**Kick-off: home companion robot with a face screen**

A regional home-care service wants to lend small wheeled companion robots to people who live alone. The robot drives to the resident, turns and nods its head to look at them, and shows a caller on its face screen. The service will tender for 3,000 a year, and its own technicians will look after them.

What the service needs:
- The robot fits its van crates, 240 x 240 x 380 mm inside, at any head position, and weighs no more than 3 kg.
- It travels at 0.2 m/s or faster, crosses 5 mm door sills and 1:12 ramps, and never drives off a stair.
- From 1.5 m away it can face a seated person whose eyes are 1.1 m above the floor. The head turns at least 40 degrees each way while the base stands still. The picture is at least 80 mm wide.
- Grandchildren will play with it. No gap round the head may exceed 4 mm at any position, and forcing the head round by hand must not break its drive.
- It runs for 2.5 hours away from the mains at an average of 12 W, and recharges within 8 hours.
- It works indoors, among dust and pet hair, and meets IEC 62368-1, including fire safety.
- A technician changes the battery within five minutes with one screwdriver. They read fault logs through the USB Micro-B leads they already carry; that socket is covered in normal use.

The works cost must stay under 300 euros a robot, with tooling spread over three years.

We do assembly and testing ourselves and have a small machine shop. Our suppliers cover castings, pressings, plastics, rubber, extrusions, printing, springs, gears, sheet metal, turned parts and circuit boards, and we buy from the usual catalogues.

## Design

**What the numbers ask for**

I plan for 2.5 kg, or 24.5 N. The listed parts may come out nearer 2.35 kg, so I check grip at 23 N, where it is worst. A 1:12 ramp asks for 24.5 x 0.083 = 2.0 N of thrust. The energy is 12 W x 2.5 h = 30 Wh.

The crate keeps the screen low, so the face must look up. I lean it back 18 degrees and let the head nod 15 up and 5 down. At full nod the screen's middle is about 300 mm high and looks up at 33 degrees, which meets a point about 1.2 m high from 1.5 m away. A 4:3 panel of 3.5 inches would be only 71 mm wide, so I take a 4.3 inch one with 97.7 mm of picture.

**A head that leaves no gap for fingers**

The simple neck is a hinge at the collar, 55 mm below the middle of the head. A 15 degree nod would then shift the head by 2 x 55 x sin 7.5 = 14 mm and open a gap of that order.

Instead the underside of the head is a ball of 87 mm radius, and the pan and tilt axes cross at its centre, 257 mm up. The collar is a socket of 88.5 mm radius, so the gap stays near 1.5 mm. The skirt still reaches below the collar at both ends of the nod.

**Two drives in a narrow base**

Two driven wheels let the robot turn on the spot without steering gear. Mirrored drives would put the motors end to end. Each reaches 39 mm behind its gear case, so the cases would stand 78 mm apart instead of 22, and I would need left- and right-handed moulds. I turn one gearbox half round instead: one motor lies ahead of the axle, one behind it, and the same parts serve both sides. The hem can then draw in to a radius of 63 mm.

Cost points to brushed 6 V motors. Three 12-to-48 stages give 64:1, so 6,000 rpm becomes 94 rpm, or 0.29 m/s on 60 mm wheels. Cruise is 0.25 m/s. With 3 mN m at the motor and 80 % efficiency, each wheel gets 0.15 N m, and the pair push with 2 x 0.15 / 0.03 = 10 N. Closed cases of glass-filled nylon keep hair out. The stainless axles run in 684 bearings.

**Standing up, and getting over sills**

The centre of mass lies about 15 mm behind the axle and 130 mm high. Braking at 1 m/s² moves the load line forward by 13 mm, still behind the axle. One rear castor would leave the centre 25 mm inside the line from tyre to castor; two, 43 mm apart, make it 34 mm.

A rigid front castor would lift the tyres at every sill. I use a roller on a sprung arm. It presses with 1.9 N on the flat and 5.5 N when lifted 5 mm. Moments about the castors give the tyres 14 N and 8 N in those cases. Going up a 1:12 ramp they keep about 9.5 N, so the thrust needs a friction of only 0.21. Ramped keels beside the castors help them onto the sill.

Five sensors watch the floor. The front pair look 40 mm ahead of the axle, and stopping from 0.25 m/s at 1 m/s² takes 31 mm. The rear one looks 23 mm behind the castors, so reversing is held to 0.15 m/s, which takes 11 mm to stop. The front roller may already hang over the stair by then, but the robot doesn't rest on it.

**Turning the head, and letting a child turn it**

Pan and tilt use the same 30 rpm micro gearmotor, taken at 0.06 N m steady.
- Pan: 20 to 60 teeth gives 60 degrees/s and 0.17 N m. Getting a 0.53 kg head to that speed in 0.2 s takes about 0.01 N m.
- Tilt: 15 teeth on a 90-tooth sector gives 30 degrees/s and 0.34 N m. The head's weight, about 25 mm off the axis, needs 0.13 N m.

A direct drive would put a child's force into the motor's small gears. So each pinion is clamped between a brass flange and a steel washer by a 76 N spring. With friction of 0.25 on two faces at 3.8 mm radius it slips at about 0.14 N m, which is 0.4 N m at the pan axis and 0.8 at tilt. Because the pinion can slip, potentiometers geared to the head measure the true angles.

The pan spindle runs in two 6805 bearings, chosen for their 25 mm bore: the cables pass through the middle. Tilt runs in two flanged F623 bearings. The left one locates the head and the right one slides, to take up the width of the folded brackets.

**Skeleton and skin**

A 2 mm steel deck joins gearboxes, tray and battery bay, and keeps mass low. Four aluminium posts carry the neck plate 100 mm above it. The yoke and cradle are folded from 2 mm aluminium, and the cradle also spreads the computer's heat. These sheet parts need no moulds.

Printing the shells would save tooling, but at 3,000 sets a year machine time and finishing would cost more than moulds. So the shells are moulded ABS, 3 mm thick, split at the sides so that each half draws straight off. Inner parts are moulded too, with drafted ribs and bosses and thread-forming screws instead of inserts. The bearing seats in the neck are milled after moulding, because draft would spoil the fit.

To hold the cost I repeat parts: one post in six places, one foam pad in five, one clutch and one sensor gear for both head axes.

**Power, fire and wiring**

Two 18650 cells of 2.6 Ah hold 19 Wh, too little. Four hold 7.4 V x 5.2 Ah = 38.5 Wh. Body shells, door, tray and bay are V0 grades, since they surround the pack and charger. The domes and chest windows close the same enclosure in plain polycarbonate, and need a flame-retardant grade too. Charging is at 1 A.

The neck cable runs up the pan axis and bends near the tilt axis, with clips at both ends. Lamp plugs carry 5 V and have a 1 mm pitch; the 3.3 V sensors use a different plug family, so they can't be swapped. Motors, bearings, castors, screen, camera, sensors, speakers and cells are bought.

**Building it and opening it again**

Gearboxes, tray, neck and head core are built on the bench. The deck takes posts, gearboxes, bay, wheels, tray and base board. Then come the neck plate, yoke and head core, the face and nape shells, the body halves, which close over the side domes, and last the battery and its door.

For a new battery the technician undoes two door screws, pulls a ribbon and unplugs the pack outside the robot. The USB socket sits behind a soft captive cover in the right cheek.

**Check against the brief**

- Crate: met. About 200 wide and 195 deep, and up to 210 each way with the head turned fully; 330 high, about 340 with the head up.
- Mass: met on estimate, 2.5 kg.
- Speed: met on calculation, 0.25 m/s cruise.
- Ramp: met on calculation going up at a steady speed. Setting off there at 1 m/s² would need a friction of about 1.0, so that must be held to 0.3 m/s², which needs 0.33. Going down, to be tested: braking at 1 m/s² there would bring the load line 9 mm ahead of the axle and tip the robot onto its roller. So the controller, which can feel the slope through its inertial sensor, must brake at 0.3 m/s² at most, and the line then stays just behind the axle. Setting off backwards up a ramp moves the line the same way, so it has the same limit. Backing down must be held to 0.08 m/s, which takes 0.08² / (2 x 0.3) = 11 mm to stop with 23 mm in view. Sill: to be tested; from a standstill a tyre needs friction of about 0.66 at a 5 mm edge, so the robot should arrive rolling.
- Stairs: not met below a ramp. Keeping the load line behind the axle allows only about 0.3 m/s² there, and stopping takes 0.25² / (2 x 0.3) = 0.10 m with 0.04 m in view. The front pair must look farther ahead, from places clear of the hem and with more than their 50 mm range; how far has to be worked out, and it may cost speed downhill. On the flat, not met at a slant: 60 degrees off square, a front sensor leads its tyre by 40 - 7 x tan 60 = 28 mm, but stopping takes 31, so the new places must cover that too. Square on, to be tested, with the load line only 2 mm behind the axle; 9 mm is left for sensor delay going forward, and 12 in reverse.
- Aim, head turn and picture: met, at 1.2 m, 45 degrees and 97.7 mm.
- Neck gap: met, about 1.5 mm.
- Forced head: to be tested. Whether the motors' gears bear the clutches' 0.14 N m has to be worked out, and so has the strength of the stops, which the hand loads directly past the end of travel.
- Running time: not shown. It takes 30 / 38.5 = 78 % of a fresh pack's energy; the usable share, and the wear at which a pack must be changed, have to be worked out. Recharge: met, 5.2 Ah / 1 A = 5.2 hours, about 6 with the taper.
- IEC 62368-1: not met on fire safety until the domes and chest windows are of a flame-retardant grade; the rest is to be tested.
- Dust and the five-minute battery change: to be tested.
- USB Micro-B with cover: met.
- Cost: not costed. Brushed motors, repeated parts, one gearbox for both sides and folded brackets serve it; 27 moulds work against it. Parts, labour and moulds, these spread over 9,000 robots, have to be added up against the 300 euros.

Weak spots: about 24.5 x 34 / 330 = 2.5 N sideways on top of the head starts to lift a wheel. A child could topple it, so the need to stand up to play is not met: wheels and castors must stand farther apart under a wider hem; how far has to be worked out. Even with 100 mm from centre to edge, all that the body covers, 24.5 x 100 / 330 = 7.4 N would do it, so a fall must not bare the cells or leave sharp pieces: to be tested. The 4 mm axles won't survive a drop; how much thicker they must be stays open until the service says what fall the robot has to outlast. The neck motors' torque is a catalogue-class figure to confirm. Normal use is 1.6 A, but every load at its peak takes 5.7 A together, and motors held fast could keep it there. A battery transistor chosen for normal use would then overheat, so the one on the base board must be rated to carry 5.7 A steadily. The motors would overheat too, so the controller must cut off any that is told to turn while its encoder or potentiometer stands still for a second, and wait ten seconds before it tries again.

Next, as the model that follows has neither the wider base nor the new sensor places, nor yet the flame-retardant domes and chest windows, slope limits, motor cut-off and transistor rating, and can't be released without all three steps:
1. Redraw the base, and push the robot over on a hard floor.
2. Try the new sensor places at a stair edge, square and at a slant, on the flat and at the foot of a 1:12 ramp.
3. Run the base board with every motor held, with the cut-off on and off.

design.py (build123d, millimetres) builds the pieces and their assembly, and ends with product, the parts list, where each made piece names the folder of its shop programs. Its other words: bodies: what moves as one, the first standing still; joins: how the copies of a body hold; joints: a tree, each at 0 in the pose drawn; lifted: off the floor for this move; flexible: thin and springy; stops: copies that meet at the end of a range; couples: gears, screws, belts and cables; rolls: how it runs on the floor; springs: their two ends; cables: drawn only; order: each copy with the way it comes from, and how far; show: about six seconds of the product at work; along: threaded on before the wire is fixed; yearly: how many are made in a year; spec: the ratings, loads, sizes and flows of such a product; drives: what moves each axis. Part 1 of 4:

FILE: design.py
"""Wheeled home companion robot with a face screen: two driven wheels, and a head that turns and nods in its collar."""

import math
from functools import cache

from build123d import *


# Body skin. Rows: height, half width, reach to the front, reach to the back.
BODY = [(2, 56, 56, 56), (7, 62, 62, 62), (25, 78.5, 78.5, 78.5), (50, 93, 93, 93), (85, 97.5, 97, 97), (120, 95, 93, 90),
        (150, 86.5, 82, 78), (175, 76, 70, 67.5), (190, 71, 66.5, 67), (202, 71.5, 70.5, 76), (207, 73, 74, 82)]
HEM_Z, HEM_R, COLLAR_Z = 9.5, 63, 202
PIP, PIP_D = (-36, -53.5, HEM_Z), 2.6  # under the hem, front right
WALL = 3  # all four shells
DRAFT, PIN_DRAFT, SKIN_DRAFT, LAND_SLOPE = 0.75, 0.6, 1.5, 3  # degrees
LAP_H, TONGUE, REBATE = 2.5, (1.6, 2.8), 1.45  # lap joint: height, and depths under the skin

# Head skin. Control sections from the seam to the face and to the nape:
# y at LEAN_Z, lean, half width, bottom, top, height of the widest line, fullness below, fullness above.
LEAN_Z = 280
SEAM = (-20, -14, 91, 170, 331, 247, 2.1, 3.8)
FACE_Y, FACE_LEAN = -80, 18
HEAD_FRONT = [SEAM, (-35, -5, 90.5, 171, 330.5, 247, 2.1, 3.8), (-52, 9, 90, 185, 330, 248, 2.5, 3.5), (-65, 12, 86, 216, 328, 253, 2.8, 3.4),
              (FACE_Y, FACE_LEAN, 79, 234, 325, 269, 3.2, 3.8), (FACE_Y, FACE_LEAN, 61, 245, 313, 279, 5, 5)]
HEAD_BACK = [SEAM, (7, -6, 90, 171, 330, 247, 2.1, 3.8), (47, 0, 81, 177, 324, 260, 2, 2.6), (75, 0, 63, 195, 307, 260, 2, 2.3),
             (88, 0, 34, 224, 287, 259, 2, 2), (88, 0, 4, 253, 261, 257, 2, 2)]
PIVOT_Z, BALL_R, NECK_GAP = 257, 87, 1.5  # the underside of the head is a ball about the crossing of the pan and tilt axes
BALL_BLEND = (12, 36)  # degrees below the pivot between which the cheeks run into the ball
SKIRT_OPEN, SKIRT_TILT = 39, 5  # half angle and lean of the opening in the ball
PAN_RANGE, TILT_RANGE = [-45, 45], [-5, 15]
PAN_STOP, TILT_STOPS = PAN_RANGE[1] + 5, (TILT_RANGE[0] - 2, TILT_RANGE[1] + 2)  # hard stops beyond the ranges

# Face, from the middle of the screen.
SCREEN_Z = 278.5
WINDOW, BEZEL, BEZEL_T, BEZEL_GAP = (100, 51, 3), (109, 60, 7), 1.2, 0.45
GLASS, LCD, LCD_PLAY = (102, 53, 1.5), (108, 57, 4.5), 0.25  # 4.3 inch panel; its active area, 97.7 x 48.9, lies within the window
SOUND_HOLES, SOUND_PITCH, SOUND_D, SOUND_DOWN = 13, 5.2, 1.4, 33
CAMERA_UP, CAMERA_HOLE = 37.5, 3
CAMERA, BARREL, CAMERA_DEEP, PANE_D, PANE_T, PANE_DEEP = (8, 5), (6.4, 2.5), 1.9, 6, 0.5, 1.2
MIC_X, MIC_Z, MIC_Y, MIC_D, MIC_L, MIC_SQUEEZE = 5 * SOUND_PITCH, 244, -86.5, 7, 4, 0.3
PORT_Z, PORT_H, PORT_END = 268, 12, 1  # service port in the right cheek
USB_AT, USB_SHELL, USB_MOUTH, USB_TONGUE = (-84.5, -8.5), (5, 2.5, 7.5), (1.85, 6.9), (0.6, 5)  # Micro-B socket behind it, upright
USB_BOARD, USB_OVERHANG, USB_HOLES, USB_PILOT_DEEP = (12, 21), 1, (3.5, 8), 20  # the socket's board, and its screws from the middle of the mouth
NAIL_NOTCH, NAIL_LIP = (1.5, 6), (3, 1.6)  # a nail lifts the cover here
PORT_GAP, BEAD_R, BEAD_CATCH, BEAD_L = 0.3, 1.3, 0.5, 5.5  # a bead on the cover's top and bottom edge catches behind the wall
COVER_HOLLOW, COVER_BACK = (2, 9), 1.2  # the cover is cored from under its lip: thickness and depth, and the wall behind
TETHER, TETHER_LOOP, TETHER_REACH = 1.2, 5, 8  # the cover's square cord, and the radius and reach of its slack loop

# Chest and flanks.
LENS_Z, LENS_X, LENS_SIZE, LENS_RINGS = 171.5, 7.5, (11.5, 10.8), (0.84, 0.66, 0.48, 0.3)
OVAL_Z, OVAL = 145, (9.5, 6)
PATCH_X, PATCH_PITCH, PATCH_D = 14, 2.8, 1.6
INLAY_GAP, INLAY_FLANGE, INLAY_DEEP = 0.15, 1.5, 4.2
DOME_Z, DOME_TILT, DOME_R, DOME_RISE, DOME_EDGE = 123, 11, 27, 4.5, -2.8
DOME_WALL, DOME_FLANGE_R, DOME_FLANGE, DOME_FLAT = 2, 29.5, (-11, -9.2), 28.8
LAMP_BOARD, LAMP_HOLES, LAMP_Y = (54, 16), 48, -56

# Back.
DOOR, DOOR_Z, DOOR_SCREW_X, DOOR_SEAT_Y, DOOR_GAP = (106, 28, 4), 77, 46.5, 78, 0.3
PANEL, PANEL_Z, PANEL_Y, PANEL_T = (52, 22, 4), 112, 84, 2
SWITCH_X, SWITCH_CUT, JACK_X, JACK_D = -10, (19.4, 13), 14, 8

# Screw seats: outside of the boss and pilot hole, for 2.9 and 2.2 thread-forming screws.
BOSS, PILOT, SMALL_BOSS, SMALL_PILOT, PILOT_DEEP = 6.2, 2.3, 5, 1.75, 25
CLEAR, SMALL_CLEAR, WELL, WELL_WALL = 3.4, 2.5, 6.6, 1.8
PLATE, RIB = 2.5, 1.8  # inner mouldings
SHEET, BEND_R, PCB, BOARD_CORNER = 2, 2, 1.6, 2
PRESS, PIN_PRESS, PLAY, PILOT_PLAY = 0.04, 0.02, 0.2, 0.1  # on the diameter
CLINCH_HOLE = 4.2  # for self-clinching M3 nuts and standoffs

# Running gear.
AXLE_Y, WHEEL_R, TRACK, TYRE_W, RIM_R = -15, 30, 84, 15, 26
TREADS = 24
DRIVE_MODULE, PINION_TEETH, WHEEL_TEETH, DRIVE_SHIFT, BACKLASH = 0.6, 12, 48, 0.3, 0.12  # three stages, 64 to 1
STAGE = DRIVE_MODULE * (PINION_TEETH + WHEEL_TEETH) / 2
STAGE_ANGLES = (35, 10, 0)  # the train climbs from the axle to the motor
GEARBOX_X, CASE_H, LID_T, CASE_WALL = 11, 18.3, 2.2, 2
CASE = [(-18, -18, 16), (4, -18, 18), (58, 1, 7), (61, 33, 6), (-18, 33, 6)]  # corners and their radii
LID_SCREWS, HANGERS, HANGER_OUT = [(-10, 25), (26, -5.8), (56, 27.5)], (-8, 9), 3.4
GEAR_LEVELS, GEAR_W, CLUSTER_H, OUTPUT_W = (12.5, 8, 3.5, 3), 4, 10, 5  # output gear, two cluster gears, pinion
PIN_D, PIN_L, PIN_BOSS, PIN_CAP = 2.5, 20, 5.4, 1.4  # ISO 2338, caught in blind holes at both ends
AXLE_BEARING = (4, 9, 4)  # 684
AXLE_BODY, AXLE_END, AXLE_FLAT, GEAR_FLAT, AXLE_FLAT_L, AXLE_THREAD = 5.5, 34.5, 1.5, 2.1, 9, (2, 6)  # gear and wheel each sit on two flats
AXLE_START, AXLE_SHOULDERS, AXLE_CHAMFER = -1.3, (PLATE + 0.1, CASE_H - 0.1), 0.3
MOTOR_D, MOTOR_L, MOTOR_SCREWS, MOTOR_BOSS, MOTOR_SHAFT = 24.4, 30.8, 17, 6.4, 2  # 370 can
MOTOR_SEAT = 2  # floor under the motor's screws
TRAY_Z, TRAY_R, TRAY_FLAT, WHEEL_SLOT = 8.5, HEM_R - 0.5, 61.5, (33.5, 50)  # the gate lies on a flat at the rear
COLUMNS = [(0, -31), (-43.5, 29), (43.5, 29)]

# Two castors carry the rear. The mass centre lies 15 behind the axle, 130 high, and 34 inside the line from either tyre to its castor.
CASTORS, CASTOR_BALL, CASTOR_CUP = [(21.5, 42), (-21.5, 42)], 22, (26, 7.5, 24.5)  # cup: across, mouth and top
CASTOR_EAR, CASTOR_LUG = 17.5, (15.5, 2)  # lugs: underside and thickness
KEEL_X, KEEL = 37.5, [(12, TRAY_Z), (36, 3.5), (42, 3.5), (48.5, TRAY_Z)]  # two ramps lift the castors onto a sill, and land as corner skids before the robot can tip

# A softly sprung roller steadies the nose: it presses with 1.9 N, and with 6.5 N when a sill of 6.5 has lifted it to its stop.
# Of the robot's 23 N the tyres keep 14 N on the flat and 6.5 N at that stop. Where the nose dips off a sill, it slides on two glides.
GLIDES, GLIDE, GLIDE_HOLE = [(-16, -55.5), (16, -55.5)], (8, 0.8), 3
ROLLER, ROLLER_Y, ROLLER_LIFT, ROLLER_DROOP = (3, 22, 7), -50, 6.5, 1  # bore, diameter, width
ARM_X, ARM_T, ARM_PIVOT, ARM_HUB, ARM_PIN_L, ARM_LUG = -8, 3, (6, 14.5), (6, 11.5), 18, (3, 8, 19)
ARM_BACK, ARM_TAIL = [(-15, 20.3), (2, 25), (16, 28.5)], 5  # top edge, and the tail's reach past its spring
ARM_SPRING_Y, ARM_SPRING_WIRE, ARM_SPRING_D, ARM_SPRING_COILS, ARM_SPRING_FREE, ARM_SPRING_L = 27, 0.9, 8.5, 3, 13, 12
ARM_TAB, ARM_PEG = (5.4, 3.5), 6  # they enter the spring from above and below, and meet at the end of the lift

# Five edge sensors look down through notches in the tray, leaning outward: at the floor 40 ahead of the tyres, 23 behind the castors, and beside both flanks.
EDGE_TURNS, EDGE_R, EDGE_Z, EDGE_LEAN = (148, -148, 70, -70, 0), 57, 14.5, 30  # from the rear; place of the lenses; from the vertical
EDGE_SENSOR, EDGE_LUG, EDGE_NOTCH = (9, 5, 5.5), (5.5, 1.5), (11, 56.5)  # body; reach and thickness of its lug; width and inner end of the notch

# Frame.
DECK_Z = WHEEL_R + CASE[3][1]
DECK_TOP = DECK_Z + SHEET
DECK_OUTLINE = [(44, -66), (51, -58), (51, -41), (75, -41), (75, 40), (46, 67)]  # left half
FRONT_LUG, REAR_LUG = (62, -48, 75), (26, 74, 53)  # x, outer face, height of the hole
LUG_W, LUG_END = 14, 5.5  # width, and length past the hole
GROMMETS, GROMMET_HOLE, GROMMET_BORE, GROMMET_RIM = [(38, -53), (-55.5, 42)], 18, 15, 22  # a six-pole plug, 14.5 across its corners, passes
EARTH, EARTH_TAG = (65, 10), (5.5, 0.3, 10.5)  # the frame is tied to the circuit here; ring, thickness and reach of the tag
POSTS, POST_D, POST_L, POST_THREAD, POST_CHAMFER = [(x, y) for x in (-54, 54) for y in (-26, 26)], 8, 100, 8, 0.5
BAY_W, BAY_H, BAY_Y, BAY_FLARE = 75.6, 22.6, (-36, 74), (2.5, 7)  # the walls open out at the mouth
BAY_COLUMNS = [(x, y) for x in (-42.5, 42.5) for y in (-30, 60)]
BATTERY, PAD, PAD_R, PAD_SQUEEZE = (75, 70, 19.2), (50, 12, 4), 2, 1.2  # four 18650 cells abreast; they squeeze the pads under them by 0.6 only, and slide
RIBBON, RIBBON_X, RIBBON_BOND, RIBBON_FOLD = (13, 0.3), 8.5, 40, (15, 1.8)  # pull ribbon under the pack, folded back behind the door
BATTERY_SOCKET, BATTERY_SOCKET_X, BATTERY_MATED = (9, 8.5, 11.8), 31, 16.5  # JST VH on the pack's rear end; it opens sideways, its latch toward the door
DOOR_PAD_X, DOOR_RIB_PITCH = -12.5, 15  # the door's pad leaves the plug its room
BATTERY_Y = DOOR_SEAT_Y - PAD[2] + PAD_SQUEEZE - BATTERY[1] / 2
BASE_BOARD, BASE_BOARD_Y, BASE_BOARD_Z = (95, 100), 15, DECK_TOP + 29.5
SPEAKER, SPEAKER_MOUTH, SPEAKER_MOUTH_UP = (20, 30, 7), (14, 12), 6  # a boxed loudspeaker is sealed behind each patch of holes, over 0.4 cm3 of air
SPEAKER_AT, SPEAKER_LEAN, SPEAKER_TURN = (17, -79.3, 138.5), 20, 10
RANGER_Y, RANGER_Z, RANGER_DROP, RANGER_CHIP = -77.2, OVAL_Z + 0.5, 11, (2.4, 4.4, 1)
RANGER_GAP, RANGER_PANE = 0.3, 1.1  # air and pane before the chip

# Neck.
NECK_FOOT = DECK_TOP + POST_L
NECK_Z = NECK_FOOT + 7  # top of the neck plate
NECK_OUTLINE = [(50, -46), (61, -31), (61, 31), (28, 57)]  # left half
LEAD_HOLES, LEAD_HOLE = [(-24, 22.5), (24, 22.5)], 9  # the leads pass with their plugs
NECK_CABLE, CLIP_AT, CLIP_Z, CLIP_REACH, CLIP_BAND = 4.5, (-6, 34), 143, 8, (8, 0.8)  # P-clips relieve the cable under the neck plate and on the cradle
HEAD_CLIP_AT, LEAD_CLIP_AT, LEAD_BUNDLE = (-18, 270), (-26, 0), 3.5  # a smaller one holds the tilt leads on the yoke
CHEST_LUG, NAPE_LUG = (42, -46, 150), (22, 57, NECK_Z - 4.4)  # x, outer face, height of the hole
NECK_BEARING = (25, 37, 7)  # 6805
NECK_SEAT, NECK_JOURNAL = NECK_BEARING[1] - PRESS, NECK_BEARING[0] + PIN_PRESS
NECK_TOP = NECK_Z + 2 * NECK_BEARING[2]
RETAINER_R, RETAINER_ANGLE, RETAINER_BORE, RETAINER_OUT = 23.5, 90, 31.5, 24
STOP_W, STOP_R = 4, 19.2  # lug on the spindle that runs in the retainer's notch
SPINDLE_H, SPINDLE_BORE, SPINDLE_SHOULDER, SPINDLE_SCREW_R, YOKE_SCREW_R = 35, 16.4, 28.5, 10.3, 16.5
NECK_MODULE, PAN_TEETH, PAN_PINION, SENSOR_TEETH, NECK_GEAR_W = 0.8, 60, 20, 24, 6
PAN_MOTOR_X = NECK_MODULE * (PAN_TEETH + PAN_PINION) / 2
PAN_SENSOR_X = -NECK_MODULE * (PAN_TEETH + SENSOR_TEETH) / 2
PAN_GEAR_DROP, PAN_PEG = 14, 2  # underside of the pan gears below the neck plate's top, and the peg that clocks the large one
PAN_SPIGOT, PAN_FLOOR = 1.2, 2  # the large gear centres in the lower bearing
NECK_BACKLASH = 0.3  # the centres may close by 0.4; the fits let them stray by 0.2
N20_SCREWS, N20_CLEAR, N20_BOSS, N20_SHAFT, N20_FLAT = 9, 1.8, 4, 3, 1
CLUTCH_FLANGE, CLUTCH_D, CLUTCH_L, CLUTCH_BORE, CLUTCH_CHAMFER = (10, 3.8), 5, 23, 7.5, 0.3  # one clutch for pan and one for tilt
CLUTCH_WASHER, CLUTCH_FLAT = (10, 1), 2.1  # a flat on the stem keys the washers, so that nothing turns on spring or clip
GROOVE_D, GROOVE_W, E_CLIP_T = 4, 0.75, 0.7  # DIN 6799
SPRING_WIRE, SPRING_D, SPRING_COILS, SPRING_FREE, SPRING_L = 1.2, 8.5, 3, 13.2, 9  # 76 N: the pinion slips on both faces, at about 0.14 N m
SPRING_AT = CLUTCH_FLANGE[1] + NECK_GEAR_W + CLUTCH_WASHER[1]
CLUTCH_CLIP = SPRING_AT + SPRING_L + CLUTCH_WASHER[1]
CLUTCH_FLAT_AT = SPRING_AT - CLUTCH_WASHER[1] - 0.5
CLUTCH_GROOVE = (GROOVE_D, CLUTCH_CLIP + E_CLIP_T - GROOVE_W, GROOVE_W)
POT_BUSH, POT_SHAFT, POT_FLAT, POT_L = 7, 6, 1.5, 16

# Tilt joint and head frame.
YOKE_Z, YOKE_X = NECK_Z + SPINDLE_H, 36
YOKE_REAR = [(-21, 0, 0), (21, 0, 0), (21, 8, 1), (37, 10, 8), (58, 44, 8), (8, 61, 10)]  # corners of the ears and their radii
YOKE_THROAT, YOKE_KNEE = (-12, 58, 5), (-21, 24, 8)
NOSE_SPAN, LEDGE_SPAN, LEDGE_T = (21, 13), (-18, -43), 7  # where the ears stop the cradle's web: above, and in front of the tilt axis
SECTOR_TEETH, SECTOR_COUNT, SECTOR_W, TILT_PINION, TILT_SHIFT = 90, 17, 4.5, 15, 0.2
TILT_MOTOR_DIP, TILT_SENSOR_DIP, SECTOR_DIP = 45, 15, 25  # degrees below the rear
SECTOR_SCREW_R, SECTOR_SCREW_ANGLES = 14, (90, 210)
TILT_MOTOR_R = NECK_MODULE * (SECTOR_TEETH + TILT_PINION) / 2
TILT_SENSOR_R = NECK_MODULE * (SECTOR_TEETH + SENSOR_TEETH - 2 * TILT_SHIFT) / 2
TILT_BEARING, TILT_FLANGE = (3, 10, 4), (11.5, 1)  # F623
STANDOFFS, TILT_SEATS = (12, 11), (9.99, 10.02)  # left and right: the left bearing is pressed in and locates the head, the right one slides and takes up the channels' widths
CRADLE_X = YOKE_X + STANDOFFS[0] + TILT_FLANGE[1]
PIVOT_SCREW_L = 12
CRADLE_Y = -42  # front of the web
CRADLE_ARM = [(-37, 0, 0), (5, 0, 0), (5, 10, 6), (20, 28, 12), (20, 62, 18), (-20, 62, 18), (-37, 12, 10)]  # below the tilt axis, behind the web, radius
CRADLE_SCREWS = [(x, z) for x in (-35, 35) for z in (258, 288)]
HEAD_POSTS = [(-27, 280), (27, 280)]
FRAME_Y, FRAME, FRAME_Z = -55, (136, 84, 20), 274
FRAME_SCREWS = [(-62, 254), (62, 254), (-62, 294), (62, 294)]
HEAD_BOARD, HEAD_BOARD_Z, HEAD_BOARD_HOLES = (108, 74), 273, (98, 64)
MODULE, HEAT_PAD, HEAT_GAP, LCD_PAD_X = (40, 3), (30, 2), 1.6, 30  # the pad is squeezed by a fifth
HEAD_BOARD_Y = CRADLE_Y - HEAT_GAP - MODULE[1] - PCB

# Keyed sockets on the base board (x, y, turn) and on the head board (x, z, turn).
VH_PITCH, XH_PITCH, PH_PITCH, SH_PITCH = 3.96, 2.5, 2, 1  # JST VH, XH, PH and SH
LAMP_CORE = 0.8  # AWG 28, the thickest core that an SH contact takes
BASE_PLUGS = {"battery": (28, 59.5, 0), "switch": (10, 59.5, 0), "charger": (-10, 59.5, 0), "neck": (-28, 59.5, 0),
              "right wheel": (29, -30, 0), "front left edge": (15, -30, 0), "front right edge": (4, -30, 0), "chest lamp": (-8, -30, 0), "ranger": (-21, -30, 0),
              "right speaker": (-32, -30, 0), "left speaker": (-33, -22, 0),
              "left wheel": (-42, 44, 90), "rear edge": (-42, 30, 90), "right edge": (-42, 20.5, 90), "left edge": (-42, 11, 90), "right lamp": (-42, 0, 90), "pan sensor": (-42, -15, 90),
              "tilt motor": (42, 44, 90), "tilt sensor": (42, 30, 90), "frame": (42, 15, 90), "left lamp": (42, 0, 90), "pan motor": (42, -15, 90)}
HEAD_PLUGS = {"neck": (0, 243, 0), "right microphone": (-MIC_X, 243, 0), "left microphone": (MIC_X, 243, 0),
              "camera": (0, 303, 0), "display": (26, 303, 0), "antenna": (-19, 303, 0), "service": (-34, 303, 0)}

DOWN = (Align.CENTER, Align.CENTER, Align.MAX)
UP = (Align.CENTER, Align.CENTER, Align.MIN)
FAR = 110  # a distance that lies outside the skin


def sin(degrees):
    return math.sin(math.radians(degrees))


def cos(degrees):
    return math.cos(math.radians(degrees))


def tan(degrees):
    return math.tan(math.radians(degrees))


def polar(radius, degrees):
    return radius * cos(degrees), radius * sin(degrees)


def pair(x, *rest):
    return [(-x, *rest), (x, *rest)]


def level(z):
    return Plane.XY.offset(z)


def across(y):
    """The upright plane at y, seen from the front: its coordinates are x and z."""
    return Plane.XZ.offset(-y)


def leaning(y, lean, z):
    """A plane that leans back by lean and passes through y at LEAN_Z, with its origin at height z."""
    return Plane((0, y + (z - LEAN_Z) * tan(lean), z), x_dir=(1, 0, 0), z_dir=(0, -cos(lean), sin(lean)))


FACE = leaning(FACE_Y, FACE_LEAN, SCREEN_Z)
SEAM_PLANE = leaning(*SEAM[:2], LEAN_Z)
PIVOT = Vector(0, 0, PIVOT_Z)


def bosses(spots, start, end, d, draft=DRAFT, plane=across):
    """Drafted round bosses, d across at the level start and wider at the level end."""
    length = abs(end - start)
    way = (plane(end).origin - plane(start).origin).normalized()
    return [Solid.make_cone(d / 2, d / 2 + length * tan(draft), length, Plane(plane(start).from_local_coords(spot), z_dir=way)) for spot in spots]


def pilots(spots, mouth, end, d, plane=across):
    """Cored holes for thread-forming screws, d across at the level mouth and narrower at the level end."""
    return bosses(spots, mouth, end, d, -PIN_DRAFT, plane)


def ribs(spots, tip, root, width, height, plane=across):
    """Drafted ribs, width by height at the level tip and thicker at the level root."""
    grow = 2 * abs(root - tip) * tan(DRAFT)
    return [Solid.make_loft([plane(at) * Pos(spot) * Wire.make_rect(width + more, height + more) for at, more in ((tip, 0), (root, grow))]) for spot in spots]


def d_section(d, flat, count=1):
    """A round of diameter d with one or two flats, at flat from its middle; the first lies toward +y."""
    with BuildSketch() as section:
        Circle(d / 2)
        with PolarLocations(flat + d / 2, count, 90):
            Rectangle(d, d, mode=Mode.SUBTRACT)
    return section.sketch


def cornered(corners):
    """A polygon from (x, y, radius) corners."""
    with BuildSketch() as outline:
        Polygon(*(corner[:2] for corner in corners), align=None)
        for x, y, radius in corners:
            if radius:
                fillet(outline.vertices().sort_by_distance((x, y, 0))[0], radius)
    return outline.sketch


def both_halves(half, radius):
    return cornered([(x, y, radius) for x, y in half] + [(-x, y, radius) for x, y in reversed(half)])


def ring_of(radius, count, start=0):
    return [polar(radius, start + k * 360 / count) for k in range(count)]


# ---------------------------------------------------------------- skins

BODY_CURVE = Edge.make_spline([Vector(row[1:]) for row in BODY], parameters=[row[0] for row in BODY]).geom_adaptor()


def body_size(z, depth=0):
    """Half width, front and back reach at height z, at depth under the skin."""
    low, here, high = (BODY_CURVE.Value(z + step).Coord() for step in (-0.5, 0, 0.5))
    return [size - depth * math.hypot(1, b - a) for a, size, b in zip(low, here, high)]


BODY_LEVELS = [3, 10, 18, 27, 37, 48, 60, 72, 85, 98, 111, 124, 137, 150, 162, 173, 183, 191, 199, 206]


@cache
def body_skin(side, depth=0):
    """The front (side -1) or rear (side 1) half of the body as a solid, at depth under the skin. It runs a little past the seam."""
    sections = []
    for z in BODY_LEVELS:
        half, front, back = body_size(z, depth)
        reach = back if side > 0 else front
        turns = [k * (198 + 2 * depth) / 18 - 9 - depth for k in range(19)]
        points = [Vector((half - reach * tan(SKIN_DRAFT) * sin(t) * cos(t) ** 2) * cos(t), side * reach * sin(t), z) for t in turns]
        sections.append(Wire([Edge.make_spline(points, parameters=turns), Edge.make_line(points[-1], points[0])]))
    return Solid.make_loft(sections)


def body_lap(outer, inner, height):
    """Strips along both side seams, between two depths under the skin."""
    with BuildPart() as lap:
        with BuildSketch(Plane.XZ):
            with BuildLine():
                a = Spline([(body_size(z, outer)[0], z) for z in BODY_LEVELS])
                b = Spline([(body_size(z, inner)[0], z) for z in BODY_LEVELS])
                Line(a @ 0, b @ 0)
                Line(a @ 1, b @ 1)
            make_face()
        extrude(amount=height, dir=(0, 1, 0))
        mirror(about=Plane.YZ)
    return lap.part


@cache
def body_ends():
    """What opens the body: the socket for the head's ball above, and the hole for the bottom tray below."""
    socket = BALL_R + NECK_GAP
    rim = math.sqrt(socket ** 2 - (PIVOT_Z - COLLAR_Z) ** 2)
    with BuildPart() as ends:
        with BuildSketch(Plane.YZ):
            with BuildLine():
                Polyline((rim, COLLAR_Z), (rim + 20, COLLAR_Z + 20 * tan(LAND_SLOPE)), (rim + 20, COLLAR_Z + 12), (0, COLLAR_Z + 12), (0, PIVOT_Z - socket * cos(35)),
             (socket * sin(35), PIVOT_Z - socket * cos(35)))
                RadiusArc((socket * sin(35), PIVOT_Z - socket * cos(35)), (rim, COLLAR_Z), -socket)
            make_face()
            Polygon((0, 0), (HEM_R + 12, 0), (HEM_R + 12, HEM_Z - 12 * tan(LAND_SLOPE)), (HEM_R, HEM_Z), (HEM_R, HEM_Z + 8), (0, HEM_Z + 8), align=None)
        revolve(axis=Axis.Z)
    return ends.part


def head_point(rows, t, turn):
    """The head's skin at t (0 at the seam, 1 at the face or nape) and turn (degrees round the y axis)."""
    n = len(rows) - 1
    weights = [math.comb(n, k) * t ** k * (1 - t) ** (n - k) for k in range(n + 1)]
    y, lean, half, bottom, top, mid, below, above = (sum(w * size for w, size in zip(weights, column)) for column in zip(*rows))
    full, high = (above, top - mid) if sin(turn) > 0 else (below, mid - bottom)
    reach = (abs(cos(turn)) ** full + abs(sin(turn)) ** full) ** (-1 / full)
    z = mid + high * reach * sin(turn)
    ray = Vector(half * reach * cos(turn), y + (z - LEAN_Z) * tan(lean), z) - PIVOT
    dip = math.degrees(math.asin(-ray.Z / ray.length)) + max(ray.Y, 0) / 8  # the ball reaches higher at the nape, which sinks into the collar
    share = min(max((dip - BALL_BLEND[0]) / (BALL_BLEND[1] - BALL_BLEND[0]), 0), 1)
    return PIVOT + ray * (1 + share * share * (3 - 2 * share) * (BALL_R / ray.length - 1))


@cache
def head_ring(side, t):
    """Points round the head at t, each with the direction into the wall."""
    rows, ring = HEAD_BACK if side > 0 else HEAD_FRONT, []
    for turn in (k * 9 - 90 for k in range(40)):
        along = head_point(rows, t + 0.001, turn) - head_point(rows, t - 0.001, turn)
        around = head_point(rows, t, turn + 3) - head_point(rows, t, turn - 3)
        ring.append((head_point(rows, t, turn), around.cross(along).normalized() * side))
    return ring


def head_section(side, t, depth, plane=None):
    """The closed outline at t and depth; plane flattens it along y."""
    points = [point + inward * depth for point, inward in head_ring(side, t)]
    if plane:
        points = [p - Vector(0, (p - plane.origin).dot(plane.z_dir) / plane.z_dir.Y, 0) for p in points]
    return Wire([Edge.make_spline(points, periodic=True, parameters=list(range(len(points) + 1)))])


@cache
def head_skin(side, depth=0):
    """The front (side -1) or rear (side 1) part of the head as a solid, at depth under the skin. It runs a little past the seam."""
    end = across(HEAD_BACK[-1][0] - depth) if side > 0 else FACE.offset(-depth)
    past = head_section(side, -0.06, depth, SEAM_PLANE.offset(side * (6 + depth / 5)))
    return Solid.make_loft([past, *(head_section(side, k / 16, depth) for k in range(16)), head_section(side, 1, depth, end)])


def head_lap(outer, inner, height):
    return Solid.extrude(Face(head_section(-1, 0, outer, SEAM_PLANE), [head_section(-1, 0, inner, SEAM_PLANE)]), (0, height, 0))


def skirt_opening():
    """The cone that opens the ball for the neck."""
    place = Plane(PIVOT, x_dir=(0, cos(SKIRT_TILT), sin(SKIRT_TILT)), z_dir=(0, sin(SKIRT_TILT), -cos(SKIRT_TILT))).offset(60)
    return Solid.make_cone(60 * tan(SKIRT_OPEN), 92 * tan(SKIRT_OPEN), 32, place)


# ---------------------------------------------------------------- body shells and what sits in them

DOMES = [Rot(0, 0, turn) * Pos(body_size(DOME_Z)[0], 0, DOME_Z) * Rot(0, 90 - DOME_TILT, 0) for turn in (0, 180)]


def dome_holes():
    return [place * Solid.make_cylinder(DOME_R + PLAY, 20, level(-12)) for place in DOMES]


def dome_grips(side):
    """Notched ribs that take the flats of the domes' flanges, and stepped ones that back the flanges against a push."""
    foot, shoulder = DOME_FLANGE
    with BuildPart() as grips:
        add(ribs(pair(5.5, foot - 0.5), side * (DOME_R + 0.3), side * 62, 1.5, 13))
        with Locations((0, 0, foot - 0.1)):
            Box(40, 2 * DOME_FLAT + PLAY, shoulder - foot + 0.2, align=UP, mode=Mode.SUBTRACT)
    with BuildPart() as backs:
        add(ribs(pair(18, foot - 0.5), side * 21.2, side * 62, 1.5, 13))
        with Locations((0, 0, foot - 0.1)):
            Cylinder(DOME_FLANGE_R + PLAY, 20, align=UP, mode=Mode.SUBTRACT)
    left = [DOMES[0] * grip for grip in (*grips.solids(), *backs.solids())]
    return left + [grip.mirror(Plane.YZ) for grip in left]


def lens_outline(grow):
    with BuildSketch() as outline:
        with Locations(*pair(LENS_X, LENS_Z)):
            Ellipse(LENS_SIZE[0] + grow, LENS_SIZE[1] + grow)
    return outline.sketch


def oval_outline(grow):
    with BuildSketch() as outline:
        with Locations((0, OVAL_Z)):
            SlotOverall(OVAL[0] + 2 * grow, OVAL[1] + 2 * grow, rotation=90)
    return outline.sketch


def door_outline(grow):
    with BuildSketch() as outline:
        with Locations((0, DOOR_Z)):
            RectangleRounded(DOOR[0] + 2 * grow, DOOR[1] + 2 * grow, DOOR[2] + grow)
    return outline.sketch


def through_skin(outline, side):
    """The outline drawn along y through the front (side -1) or rear (side 1) wall."""
    return Solid.extrude(across(side * 50) * outline.face(), (0, side * (FAR - 50), 0))


def chest_bosses():
    """Spots, tip and size of the bosses inside the front shell."""
    return [(pair(FRONT_LUG[0], FRONT_LUG[2]), FRONT_LUG[1], BOSS, PILOT), (pair(CHEST_LUG[0], CHEST_LUG[2]), CHEST_LUG[1], BOSS, PILOT),
            (pair(LAMP_HOLES / 2, LENS_Z), LAMP_Y, SMALL_BOSS, SMALL_PILOT), ([(0, RANGER_Z - RANGER_DROP)], RANGER_Y, SMALL_BOSS, SMALL_PILOT)]


SPEAKERS = [Pos(side * SPEAKER_AT[0], *SPEAKER_AT[1:]) * Rot(0, 0, side * SPEAKER_TURN) * Rot(90 - SPEAKER_LEAN, 0, 0) for side in (-1, 1)]


def speaker_seats():
    """A flat rim round each patch of chest holes and a foot below it, for the loudspeaker's gasket; two ribs find its top and outer edge."""
    width, height, depth = SPEAKER
    with BuildPart() as seats:
        with BuildSketch(Plane(SPEAKERS[1])):
            with Locations((0, SPEAKER_MOUTH_UP)):
                RectangleRounded(SPEAKER_MOUTH[0] + 2 * RIB, SPEAKER_MOUTH[1] + 2 * RIB, 1 + RIB)
                RectangleRounded(*SPEAKER_MOUTH, 1, mode=Mode.SUBTRACT)
            with Locations((0, 3 - height / 2)):
                Rectangle(SPEAKER_MOUTH[0], RIB)
        extrude(amount=6, dir=(0, -1, 0))
        top, outer = ((SPEAKERS[1] * Pos(spot)).position for spot in ((0, height / 2), (width / 2, -3)))
        add(ribs([(top.X, top.Z + 1)], top.Y + 1.5, top.Y - 6, 8, 1.4) + ribs([(outer.X + 1.1, outer.Z)], outer.Y + 2, outer.Y - 6, 1.4, 5))
        mirror(about=Plane.YZ)
    return seats.part


def make_body_front():
    with BuildPart() as fittings:
        add([*dome_grips(-1), speaker_seats()])
        for spots, tip, d, pilot in chest_bosses():
            add(bosses(spots, tip, -FAR, d))
        add(body_skin(-1, 1), mode=Mode.INTERSECT)
    with BuildPart() as holes:
        for spots, tip, d, pilot in chest_bosses():
            add(pilots(spots, tip, tip - PILOT_DEEP, pilot))
        add(body_skin(-1, WALL - 0.4), mode=Mode.INTERSECT)
    with BuildPart() as shell:
        add(body_skin(-1))
        add(body_skin(-1, WALL), mode=Mode.SUBTRACT)
        split(bisect_by=Plane.XZ, keep=Keep.TOP)
        add([body_lap(*TONGUE, LAP_H), fittings.part])
        add([body_ends(), *dome_holes(), holes.part], mode=Mode.SUBTRACT)
        with Locations(PIP):
            Sphere(PIP_D / 2)
        add([through_skin(lens_outline(INLAY_GAP), -1), through_skin(oval_outline(INLAY_GAP), -1)], mode=Mode.SUBTRACT)
        with BuildSketch(across(RANGER_Y + 3)):
            with Locations(*pair(PATCH_X, OVAL_Z)):
                with GridLocations(PATCH_PITCH, PATCH_PITCH, 3, 3):
                    Circle(PATCH_D / 2)
        extrude(amount=20, mode=Mode.SUBTRACT)
    return shell.part


def wells(spots, seat, floor, more=0):
    """The hollows of screw wells that open to the rear; seat is the face that they stand on. more widens them into the wall."""
    return bosses(spots, seat + floor - more, FAR, WELL + 2 * more)


def panel_pocket(more=0):
    """The recess for switch and charging socket; more widens it into the wall."""
    with BuildPart() as pocket:
        with BuildSketch(across(FAR)):
            with Locations((0, PANEL_Z)):
                RectangleRounded(PANEL[0] + 2 * more, PANEL[1] + 2 * more, PANEL[2] + more)
        extrude(amount=FAR - PANEL_Y + more, taper=DRAFT)
    return pocket.part


REAR_WELLS = [(pair(lug[0], lug[2]), lug[1]) for lug in (REAR_LUG, NAPE_LUG)]


def make_body_rear():
    with BuildPart() as fittings:
        add([*dome_grips(1), panel_pocket(PANEL_T)])
        for spots, seat in REAR_WELLS:
            add(bosses(spots, seat, FAR, WELL + 2 * WELL_WALL))
        add(body_skin(1, 1), mode=Mode.INTERSECT)
    with BuildPart() as door_tabs:
        add(ribs(pair(DOOR_SCREW_X + 5, DOOR_Z), DOOR_SEAT_Y - PLATE, DOOR_SEAT_Y, 18, 14))
        add(bosses(pair(DOOR_SCREW_X, DOOR_Z), DOOR_SEAT_Y - 8, DOOR_SEAT_Y - PLATE, BOSS))
        add(body_skin(1, 1), mode=Mode.INTERSECT)
    with BuildPart() as shell:
        add(body_skin(1))
        add(body_skin(1, WALL), mode=Mode.SUBTRACT)
        split(bisect_by=Plane.XZ, keep=Keep.BOTTOM)
        add([body_lap(REBATE, 2 * WALL, LAP_H + 0.3), through_skin(door_outline(0), 1)], mode=Mode.SUBTRACT)
        add([fittings.part, door_tabs.part])
        add([body_ends(), *dome_holes(), panel_pocket(), *(well for spots, seat in REAR_WELLS for well in wells(spots, seat, PLATE))], mode=Mode.SUBTRACT)
        with BuildSketch(across(FAR)):
            with Locations(*(spot for spots, seat in REAR_WELLS for spot in spots)):
                Circle(CLEAR / 2)
            with Locations(*pair(DOOR_SCREW_X, DOOR_Z)):
                Circle(PILOT / 2)
            with Locations((SWITCH_X, PANEL_Z)):
                Rectangle(*SWITCH_CUT)
            with Locations((JACK_X, PANEL_Z)):
                Circle((JACK_D + PLAY) / 2)
        extrude(amount=FAR - 50, mode=Mode.SUBTRACT)
    return shell.part


def make_battery_door():
    with BuildPart() as fittings:
        add(bosses(pair(DOOR_SCREW_X, DOOR_Z), DOOR_SEAT_Y, FAR, WELL + 2 * WELL_WALL))
        add(ribs([(DOOR_PAD_X + k * DOOR_RIB_PITCH, DOOR_Z) for k in (-1, 0, 1)], DOOR_SEAT_Y, FAR, 1.4, PAD[1]))
        add(body_skin(1, 1), mode=Mode.INTERSECT)
    with BuildPart() as door:
        add(through_skin(door_outline(-DOOR_GAP), 1))
        add(body_skin(1), mode=Mode.INTERSECT)
        add(body_skin(1, PLATE), mode=Mode.SUBTRACT)
        add(fittings.part)
        add(wells(pair(DOOR_SCREW_X, DOOR_Z), DOOR_SEAT_Y, 2), mode=Mode.SUBTRACT)
        with BuildSketch(across(FAR)):
            with Locations(*pair(DOOR_SCREW_X, DOOR_Z)):
                Circle(CLEAR / 2)
        extrude(amount=FAR, mode=Mode.SUBTRACT)
    return door.part


def chest_inlay(outline, z, hollow=True):
    """A window that lies flush in the chest at height z, with a flange behind the wall and, if asked, a hollow back."""
    skin = -body_size(z)[1]
    plug = Solid.make_loft([across(skin + step) * outline(step * tan(PIN_DRAFT) - 0.03).face().outer_wire() for step in (-12, 16)], ruled=True)
    with BuildPart() as flange:
        add(through_skin(outline(INLAY_FLANGE), -1))
        add(body_skin(-1, WALL + 0.04), mode=Mode.INTERSECT)
    with BuildPart() as back:
        add(through_skin(outline(-1.6), -1))
        add(body_skin(-1, WALL - 0.4), mode=Mode.INTERSECT)
    with BuildPart() as inlay:
        add(plug)
        add(body_skin(-1), mode=Mode.INTERSECT)
        add(flange.part)
        add([body_skin(-1, INLAY_DEEP), *[back.part] * hollow], mode=Mode.SUBTRACT)
    return inlay.part


def make_chest_lens():
    with BuildPart() as grooves:
        with BuildSketch(across(-50)):
            for share in LENS_RINGS:
                for more, mode in ((0.5, Mode.ADD), (-0.5, Mode.SUBTRACT)):
                    with Locations(*pair(LENS_X, LENS_Z)):
                        Ellipse(LENS_SIZE[0] * share + more, LENS_SIZE[1] * share + more, mode=mode)
        extrude(amount=FAR - 50)
        add(body_skin(-1, 0.5), mode=Mode.SUBTRACT)
    with BuildPart() as lens:
        add(chest_inlay(lens_outline, LENS_Z))
        add(grooves.part, mode=Mode.SUBTRACT)
    return lens.part


def make_range_window():
    """A dark cup in the chest: its floor is a thin flat pane, square to the beam; the sensor's chip sits in a pocket behind it."""
    width, height, chip = RANGER_CHIP
    pane = RANGER_Y - chip - RANGER_GAP - RANGER_PANE
    with BuildPart() as neck:
        for step in (0, 7):
            with BuildSketch(across(RANGER_Y - step)):
                add(oval_outline(step * tan(DRAFT)))
        loft(ruled=True)
        add(body_skin(-1, WALL + 0.5), mode=Mode.INTERSECT)
    with BuildPart() as window:
        add([chest_inlay(oval_outline, OVAL_Z, hollow=False), neck.part])
        for step in (0, 10):
            with BuildSketch(across(pane - step)):
                add(oval_outline(step * tan(DRAFT) - 1.2))
        loft(ruled=True, mode=Mode.SUBTRACT)
        with BuildSketch(across(pane + RANGER_PANE)):
            with Locations((0, RANGER_Z)):
                Rectangle(width + PLAY, height + PLAY)
        extrude(amount=-WALL, mode=Mode.SUBTRACT)
    return window.part


def make_side_dome():
    foot, shoulder = DOME_FLANGE
    sphere = (DOME_R ** 2 + (DOME_RISE - DOME_EDGE) ** 2) / (2 * (DOME_RISE - DOME_EDGE))
    inner = DOME_R - DOME_WALL
    inner_edge = DOME_RISE - sphere + math.sqrt((sphere - DOME_WALL) ** 2 - inner ** 2)
    with BuildPart() as seats:
        add(bosses(pair(LAMP_HOLES / 2, 0), foot, DOME_RISE, SMALL_BOSS, plane=level))
        with Locations((0, 0, DOME_RISE - sphere)):
            Sphere(sphere - DOME_WALL / 2, mode=Mode.INTERSECT)
    with BuildPart() as dome:
        with BuildSketch(Plane.XZ):
            with BuildLine():
                Polyline((inner, inner_edge), (inner + 0.1, foot), (DOME_FLANGE_R, foot), (DOME_FLANGE_R, shoulder), (DOME_R + 0.1, shoulder), (DOME_R, DOME_EDGE))
                RadiusArc((DOME_R, DOME_EDGE), (0, DOME_RISE), -sphere)
                Line((0, DOME_RISE), (0, DOME_RISE - DOME_WALL))
                RadiusArc((0, DOME_RISE - DOME_WALL), (inner, inner_edge), sphere - DOME_WALL)
            make_face()
        revolve(axis=Axis.Z)
        Box(FAR, 2 * DOME_FLAT, FAR, mode=Mode.INTERSECT)
        add(seats.part)
        with Locations(*pair(LAMP_HOLES / 2, 0, foot)):
            Cylinder(SMALL_PILOT / 2, 6.5, align=UP, mode=Mode.SUBTRACT)
    return dome.part


# ---------------------------------------------------------------- head shells and what sits in them

def port_prism(gap):
    """The outline of the service port, drawn through the right cheek; it opens toward the seam."""
    start = SEAM[0] - 3
    with BuildPart() as prism:
        with BuildSketch(Plane.YZ.offset(-FAR)) as outline:
            Polygon((start, PORT_Z - PORT_H / 2 - 0.3 + gap), (PORT_END - gap, PORT_Z - PORT_H / 2 + gap), (PORT_END - gap, PORT_Z + PORT_H / 2 - gap), (start, PORT_Z + PORT_H / 2 + 0.3 - gap), align=None)
            fillet(outline.vertices().group_by(Axis.X)[-1], 3 - gap)
        extrude(amount=FAR + USB_AT[0])
    return prism.part


def camera_seat(more=0):
    """The socket behind the face that centres the camera's barrel and holds its pane; more widens it into the wall."""
    with BuildPart() as seat:
        for drop in (0, 5):
            with BuildSketch(FACE.offset(more - PANE_DEEP - drop)):
                with Locations((0, CAMERA_UP + drop * tan(FACE_LEAN) / 2)):
                    Ellipse(BARREL[0] / 2 + PILOT_PLAY + more + drop * tan(DRAFT), BARREL[0] / 2 + PILOT_PLAY + more + drop * (tan(FACE_LEAN) / 2 + tan(DRAFT)))
        loft(ruled=True)
    return seat.part


def camera_mount():
    """A pad that stops the camera's body, and two ribs that keep it upright."""
    shoulder = CAMERA_DEEP + BARREL[1]
    middle = FACE.from_local_coords((0, CAMERA_UP, -shoulder))
    with BuildPart() as pad:
        add(ribs([(0, middle.Z)], middle.Y + 3, middle.Y - 6, CAMERA[0] + 2, 6))
        split(bisect_by=FACE.offset(-shoulder), keep=Keep.TOP)
    with BuildPart() as mount:
        add(ribs(pair(CAMERA[0] / 2 + 0.85, middle.Z), middle.Y + 2.5, middle.Y - 6, 1.4, 7))
        add(pad.part)
    return mount.part


def make_head_front():
    with BuildPart() as fittings:
        add(bosses(FRAME_SCREWS, FRAME_Y, -FAR, BOSS))
        add(bosses(pair(MIC_X, MIC_Z), MIC_Y + MIC_L - 0.5, -FAR, MIC_D + 2.4))
        add(ribs(pair(LCD[0] / 2 + LCD_PLAY + 0.7, SCREEN_Z - 4), FACE_Y + 7, -FAR, 1.4, 20))  # guides for the panel
        add(camera_mount())
        add(head_skin(-1, 1), mode=Mode.INTERSECT)
    with BuildPart() as holes:
        add(pilots(FRAME_SCREWS, FRAME_Y, FRAME_Y - PILOT_DEEP, PILOT))
        with BuildSketch(across(MIC_Y + MIC_L)):
            with Locations(*pair(MIC_X, MIC_Z)):
                Circle((MIC_D - MIC_SQUEEZE) / 2)
        extrude(amount=20)
        add(head_skin(-1, WALL - 0.4), mode=Mode.INTERSECT)
    with BuildPart() as shell:
        add(head_skin(-1))
        add(head_skin(-1, WALL), mode=Mode.SUBTRACT)
        split(bisect_by=SEAM_PLANE, keep=Keep.TOP)
        add([head_lap(*TONGUE, LAP_H), fittings.part])
        add([skirt_opening(), holes.part], mode=Mode.SUBTRACT)
        with BuildSketch(FACE.offset(-BEZEL_T)):  # seat of the bezel
            with Locations((0, -BEZEL_T / 2 * tan(FACE_LEAN))):
                RectangleRounded(BEZEL[0] + 2 * BEZEL_GAP, BEZEL[1] + 2 * BEZEL_GAP, BEZEL[2] + BEZEL_GAP)
        extrude(amount=5, dir=(0, -1, 0), mode=Mode.SUBTRACT)
        with BuildSketch(FACE.offset(-2)):  # opening for the glass, and the row of sound holes
            RectangleRounded(GLASS[0] + 1, GLASS[1] + 1.4, 2)
            with Locations((0, -SOUND_DOWN - 2 * tan(FACE_LEAN))):
                with GridLocations(SOUND_PITCH, 0, SOUND_HOLES, 1):
                    Circle(SOUND_D / 2)
        extrude(amount=3, dir=(0, 1, 0), both=True, mode=Mode.SUBTRACT)
        add(camera_seat(), mode=Mode.SUBTRACT)
        with BuildSketch(FACE):
            with Locations((0, CAMERA_UP)):
                Circle(CAMERA_HOLE / 2)
        extrude(amount=2, dir=(0, 1, 0), both=True, mode=Mode.SUBTRACT)
    return shell.part


HEAD_SEAT_Y = CRADLE_Y + SHEET + POST_L
USB_SCREWS = [(USB_AT[0] + USB_HOLES[0], PORT_Z + way * USB_HOLES[1]) for way in (-1, 1)]
USB_SEAT_Y = USB_AT[1] + USB_SHELL[1] / 2 + PCB
TETHER_Y = USB_SEAT_Y + PLAY


def make_head_rear():
    with BuildPart() as fittings:
        add(bosses(HEAD_POSTS, HEAD_SEAT_Y, FAR, WELL + 2 * WELL_WALL))
        add(bosses(USB_SCREWS, USB_SEAT_Y, FAR, SMALL_BOSS))
        add(ribs([(x - 6, z) for x, z in USB_SCREWS], TETHER_Y + TETHER + PLAY, FAR, 10, 1.5))  # they tie the socket's bosses to the cheek, above and below the port
        add(head_skin(1, 1), mode=Mode.INTERSECT)
    with BuildPart() as shell:
        add(head_skin(1))
        add(head_skin(1, WALL), mode=Mode.SUBTRACT)
        split(bisect_by=SEAM_PLANE, keep=Keep.BOTTOM)
        add(head_lap(REBATE, 2 * WALL, LAP_H + 0.3), mode=Mode.SUBTRACT)
        add(fittings.part)
        add([skirt_opening(), port_prism(0), *wells(HEAD_POSTS, HEAD_SEAT_Y, PLATE)], mode=Mode.SUBTRACT)
        add(pilots(USB_SCREWS, USB_SEAT_Y, USB_SEAT_Y + USB_PILOT_DEEP, SMALL_PILOT), mode=Mode.SUBTRACT)
        with BuildSketch(across(FAR)):
            with Locations(*HEAD_POSTS):
                Circle(CLEAR / 2)
        extrude(amount=FAR, mode=Mode.SUBTRACT)
    return shell.part


def nail_room():
    """What is hollow under the lip at the cover's rear end, and the core that reaches forward from there."""
    with BuildPart() as room:
        with Locations((USB_AT[0], PORT_END, PORT_Z)):
            Box(20, 2 * (NAIL_NOTCH[0] + NAIL_LIP[0]), NAIL_NOTCH[1] + 1)
        add(head_skin(1, NAIL_LIP[1]), mode=Mode.INTERSECT)
        mouth = PORT_END - NAIL_NOTCH[0] - NAIL_LIP[0]
        add(ribs([(USB_AT[0] - COVER_BACK - COVER_HOLLOW[0] / 2, PORT_Z)], mouth - COVER_HOLLOW[1], mouth + 1, COVER_HOLLOW[0] - 0.2, NAIL_NOTCH[1]))
    return room.part


def port_bead(way):
    """A round bead on the cover's top (way 1) or bottom edge, which lies against the inner edge of the port's wall."""
    edge, sunk = PORT_Z + way * PORT_H / 2, BEAD_R - BEAD_CATCH
    wall = [min((point for point, normal in head_skin(1, WALL).find_intersection_points(Axis((0, y, edge), (1, 0, 0)))), key=lambda point: point.X) for y in (TETHER_Y, TETHER_Y - BEAD_L)]
    start, end = (point + Vector(math.sqrt(BEAD_R ** 2 - sunk ** 2), 0, -way * sunk) for point in wall)
    return Solid.extrude(Face(Wire.make_circle(BEAD_R, across(TETHER_Y).shift_origin(start))), end - start)

def make_port_cover():
    """Its front end is grooved for the front shell's tongue, its beads catch behind the wall, and its back shuts the socket's mouth. The socket's board traps its eye on the lower boss."""
    (eye_x, eye_z), eye = USB_SCREWS[0], SMALL_BOSS / 2 + PLAY
    with BuildPart() as cover:
        add([port_prism(PORT_GAP), port_bead(1), port_bead(-1)])
        add(head_skin(1), mode=Mode.INTERSECT)
        split(bisect_by=Plane.YZ.offset(USB_AT[0]), keep=Keep.BOTTOM)
        split(bisect_by=SEAM_PLANE.offset(-PORT_GAP), keep=Keep.BOTTOM)
        add([nail_room(), head_lap(REBATE, WALL, LAP_H + PORT_GAP)], mode=Mode.SUBTRACT)
        with BuildSketch(Plane.YZ.offset(USB_AT[0])):
            with Locations((PORT_END, PORT_Z)):
                RectangleRounded(2 * (NAIL_NOTCH[0] + PORT_GAP), NAIL_NOTCH[1], 1)
        extrude(amount=-10, mode=Mode.SUBTRACT)
        with BuildSketch(across(TETHER_Y)):
            with Locations((eye_x + TETHER_REACH, eye_z + TETHER_LOOP)):
                Circle(TETHER_LOOP + TETHER / 2)
                Circle(TETHER_LOOP - TETHER / 2, mode=Mode.SUBTRACT)
                Rectangle(2 * TETHER_LOOP, 3 * TETHER_LOOP, align=(Align.MAX, Align.CENTER), mode=Mode.SUBTRACT)
                for rise, length in ((TETHER_LOOP, TETHER_REACH + USB_HOLES[0]), (-TETHER_LOOP, TETHER_REACH)):
                    with Locations((0, rise)):
                        Rectangle(length, TETHER, align=(Align.MAX, Align.CENTER))
            with Locations((eye_x, eye_z)):
                Circle(eye + 1)
                Circle(eye, mode=Mode.SUBTRACT)
        extrude(amount=-TETHER)
    return cover.part


def make_bezel():
    with BuildPart() as bezel:
        with BuildSketch():
            RectangleRounded(*BEZEL)
            RectangleRounded(*WINDOW, mode=Mode.SUBTRACT)
        extrude(amount=BEZEL_T)
        chamfer(bezel.edges().group_by(Axis.Z)[-1], 0.4)
    return bezel.part


def make_camera_pane():
    with BuildPart() as pane:
        Cylinder(PANE_D / 2, PANE_T, align=UP)
    return pane.part


LCD_BACK = WALL + LCD[2]
HEAD_BOARD_SCREWS = [(x, HEAD_BOARD_Z + z) for x in (-HEAD_BOARD_HOLES[0] / 2, HEAD_BOARD_HOLES[0] / 2) for z in (-HEAD_BOARD_HOLES[1] / 2, HEAD_BOARD_HOLES[1] / 2)]


def make_head_frame():
    back = FRAME_Y + PLATE
    with BuildPart() as props:  # they press the panel's foam pads
        add(ribs([(x + step, SCREEN_Z - 3) for x in (-LCD_PAD_X, LCD_PAD_X) for step in (-4, 4)], FRAME_Y - 28, FRAME_Y, 1.2, 42))
        split(bisect_by=FACE.offset(-LCD_BACK - PAD[2] + PAD_SQUEEZE), keep=Keep.BOTTOM)
    with BuildPart() as frame:
        with BuildSketch(across(back)):
            with Locations((0, FRAME_Z)):
                RectangleRounded(*FRAME)
                with Locations((0, -2)):
                    RectangleRounded(40, 44, 6, mode=Mode.SUBTRACT)  # air passes here
        extrude(amount=PLATE)
        add(props.part)
        add(bosses(CRADLE_SCREWS, CRADLE_Y, back, BOSS) + bosses(HEAD_BOARD_SCREWS, HEAD_BOARD_Y, back, SMALL_BOSS))
        add(ribs(pair(HEAD_BOARD[0] / 2 + 2, FRAME_Z), back + 5, back, 1.5, 50))
        add(pilots(CRADLE_SCREWS, CRADLE_Y, FRAME_Y + 1.5, PILOT) + pilots(HEAD_BOARD_SCREWS, HEAD_BOARD_Y, FRAME_Y, SMALL_PILOT), mode=Mode.SUBTRACT)
        with BuildSketch(across(back)):
            with Locations(*FRAME_SCREWS):
                Circle(CLEAR / 2)
        extrude(amount=PLATE, mode=Mode.SUBTRACT)
    return frame.part


# ---------------------------------------------------------------- gears

def toothed(module, teeth, shift=0, count=None, backlash=BACKLASH):
    """An involute gear's outline, 20 degrees, with a tooth on +x. With count, a sector of so many teeth."""
    pitch = module * teeth / 2
    base, root, tip = pitch * cos(20), pitch + module * (shift - 1.25), pitch + module * (shift + 1)
    involute = lambda r: math.sqrt((r / base) ** 2 - 1) - math.acos(base / r)
    thick = module * (math.pi / 2 + 2 * shift * tan(20)) - backlash / 2
    half = lambda r: math.degrees(thick / (2 * pitch) + involute(pitch) - involute(max(r, base)))
    low = max(root, base)
    flank = [low, (low + tip) / 2, tip]
    edges, last = [], None
    for k in range(-(count // 2), count - count // 2) if count else range(teeth):
        rising, falling = ([polar(r, k * 360 / teeth + way * half(r)) for r in flank[::-way]] for way in (-1, 1))
        feet = [polar(root, k * 360 / teeth + way * half(root)) for way in (-1, 1)]
        edges += [Edge.make_line(last, feet[0])] if last else []
        edges += [Edge.make_three_point_arc(*rising), Edge.make_line(rising[-1], falling[0]), Edge.make_three_point_arc(*falling)]
        edges += [Edge.make_line(feet[0], rising[0]), Edge.make_line(falling[-1], feet[1])] if low > root else []
        first, last = first if last else feet[0], feet[1]
    edges += [Edge.make_line(last, (0, 0)), Edge.make_line((0, 0), first)] if count else [Edge.make_line(last, first)]
    return Face(Wire(edges))


def neck_teeth(teeth, shift=0, count=None):
    return toothed(NECK_MODULE, teeth, shift, count, NECK_BACKLASH)


def meshed(angle, teeth, other_teeth, toward):
    """The angle of a gear that meshes with one standing at angle, and lies in the direction toward from it."""
    return toward + 180 + 180 / other_teeth - (angle - toward) * teeth / other_teeth


def cored(outer, inner, face, depth):
    """A ring-shaped recess in a gear's side, from the level face inward by depth."""
    with BuildPart() as recess:
        with BuildSketch(Plane.XZ):
            slope = abs(depth) * tan(2)
            Polygon((inner, face), (outer, face), (outer - slope, face + depth), (inner + slope, face + depth), align=None)
        revolve(axis=Axis.Z)
    return recess.part


def make_motor_pinion():
    with BuildPart() as gear:
        extrude(toothed(DRIVE_MODULE, PINION_TEETH, DRIVE_SHIFT), GEAR_W + 1, dir=(0, 0, 1))
        Hole(MOTOR_SHAFT / 2)
    return gear.part


def make_cluster_gear():
    with BuildPart() as gear:
        extrude(toothed(DRIVE_MODULE, WHEEL_TEETH, -DRIVE_SHIFT), GEAR_W, dir=(0, 0, 1))
        add([cored(11.8, 3.2, 0, 1), cored(11.8, 4.7, GEAR_W, -1)], mode=Mode.SUBTRACT)
        extrude(level(GEAR_W) * toothed(DRIVE_MODULE, PINION_TEETH, DRIVE_SHIFT), CLUSTER_H - GEAR_W, dir=(0, 0, 1))
        Hole((PIN_D + PLAY) / 2)
    return gear.part


def make_output_gear():
    with BuildPart() as gear:
        extrude(toothed(DRIVE_MODULE, WHEEL_TEETH, -DRIVE_SHIFT), OUTPUT_W, dir=(0, 0, 1))
        add([cored(11.8, 5, 0, 1.3), cored(11.8, 5, OUTPUT_W, -1.3)], mode=Mode.SUBTRACT)
        extrude(d_section(AXLE_BODY - PRESS, GEAR_FLAT, 2), OUTPUT_W, mode=Mode.SUBTRACT)
    return gear.part


def make_pan_gear():
    hub, top = SPINDLE_SHOULDER / 2, PAN_GEAR_DROP
    with BuildPart() as gear:
        extrude(neck_teeth(PAN_TEETH), NECK_GEAR_W, dir=(0, 0, 1))
        with Locations((0, 0, NECK_GEAR_W)):
            Cone(hub + 0.3, hub, top - NECK_GEAR_W, align=UP)
        with Locations((0, 0, top)):
            Cylinder((NECK_BEARING[0] - PILOT_PLAY / 2) / 2, PAN_SPIGOT, align=UP)
        chamfer(gear.edges().sort_by(Axis.Z)[-1], 0.3)
        Cone(21, 20.8, NECK_GEAR_W - PLATE, align=UP, mode=Mode.SUBTRACT)
        Cone(12.8, 12.55, top - PAN_FLOOR, align=UP, mode=Mode.SUBTRACT)
        Hole(SPINDLE_BORE / 2)
        with PolarLocations(SPINDLE_SCREW_R, 3):
            Hole(SMALL_CLEAR / 2)
        with Locations((-SPINDLE_SCREW_R, 0, top + PAN_SPIGOT)):
            Cylinder(0.8, PAN_PEG, align=UP)  # clocks the gear on the spindle
    return gear.part


def make_pan_pinion():
    with BuildPart() as gear:
        extrude(neck_teeth(PAN_PINION), NECK_GEAR_W, dir=(0, 0, 1))
        add(cored(5.6, 4, NECK_GEAR_W, -3.5), mode=Mode.SUBTRACT)
        Hole((CLUTCH_D + PILOT_PLAY) / 2)
    return gear.part


def make_sensor_gear():
    with BuildPart() as gear:
        extrude(neck_teeth(SENSOR_TEETH), NECK_GEAR_W, dir=(0, 0, 1))
        add(cored(6.9, 4.7, NECK_GEAR_W, -3.5), mode=Mode.SUBTRACT)
        extrude(d_section(POT_SHAFT - PRESS, POT_FLAT), NECK_GEAR_W, mode=Mode.SUBTRACT)
    return gear.part


def make_tilt_pinion():
    with BuildPart() as gear:
        extrude(neck_teeth(TILT_PINION, TILT_SHIFT), NECK_GEAR_W, dir=(0, 0, 1))
        Hole((CLUTCH_D + PILOT_PLAY) / 2)
    return gear.part
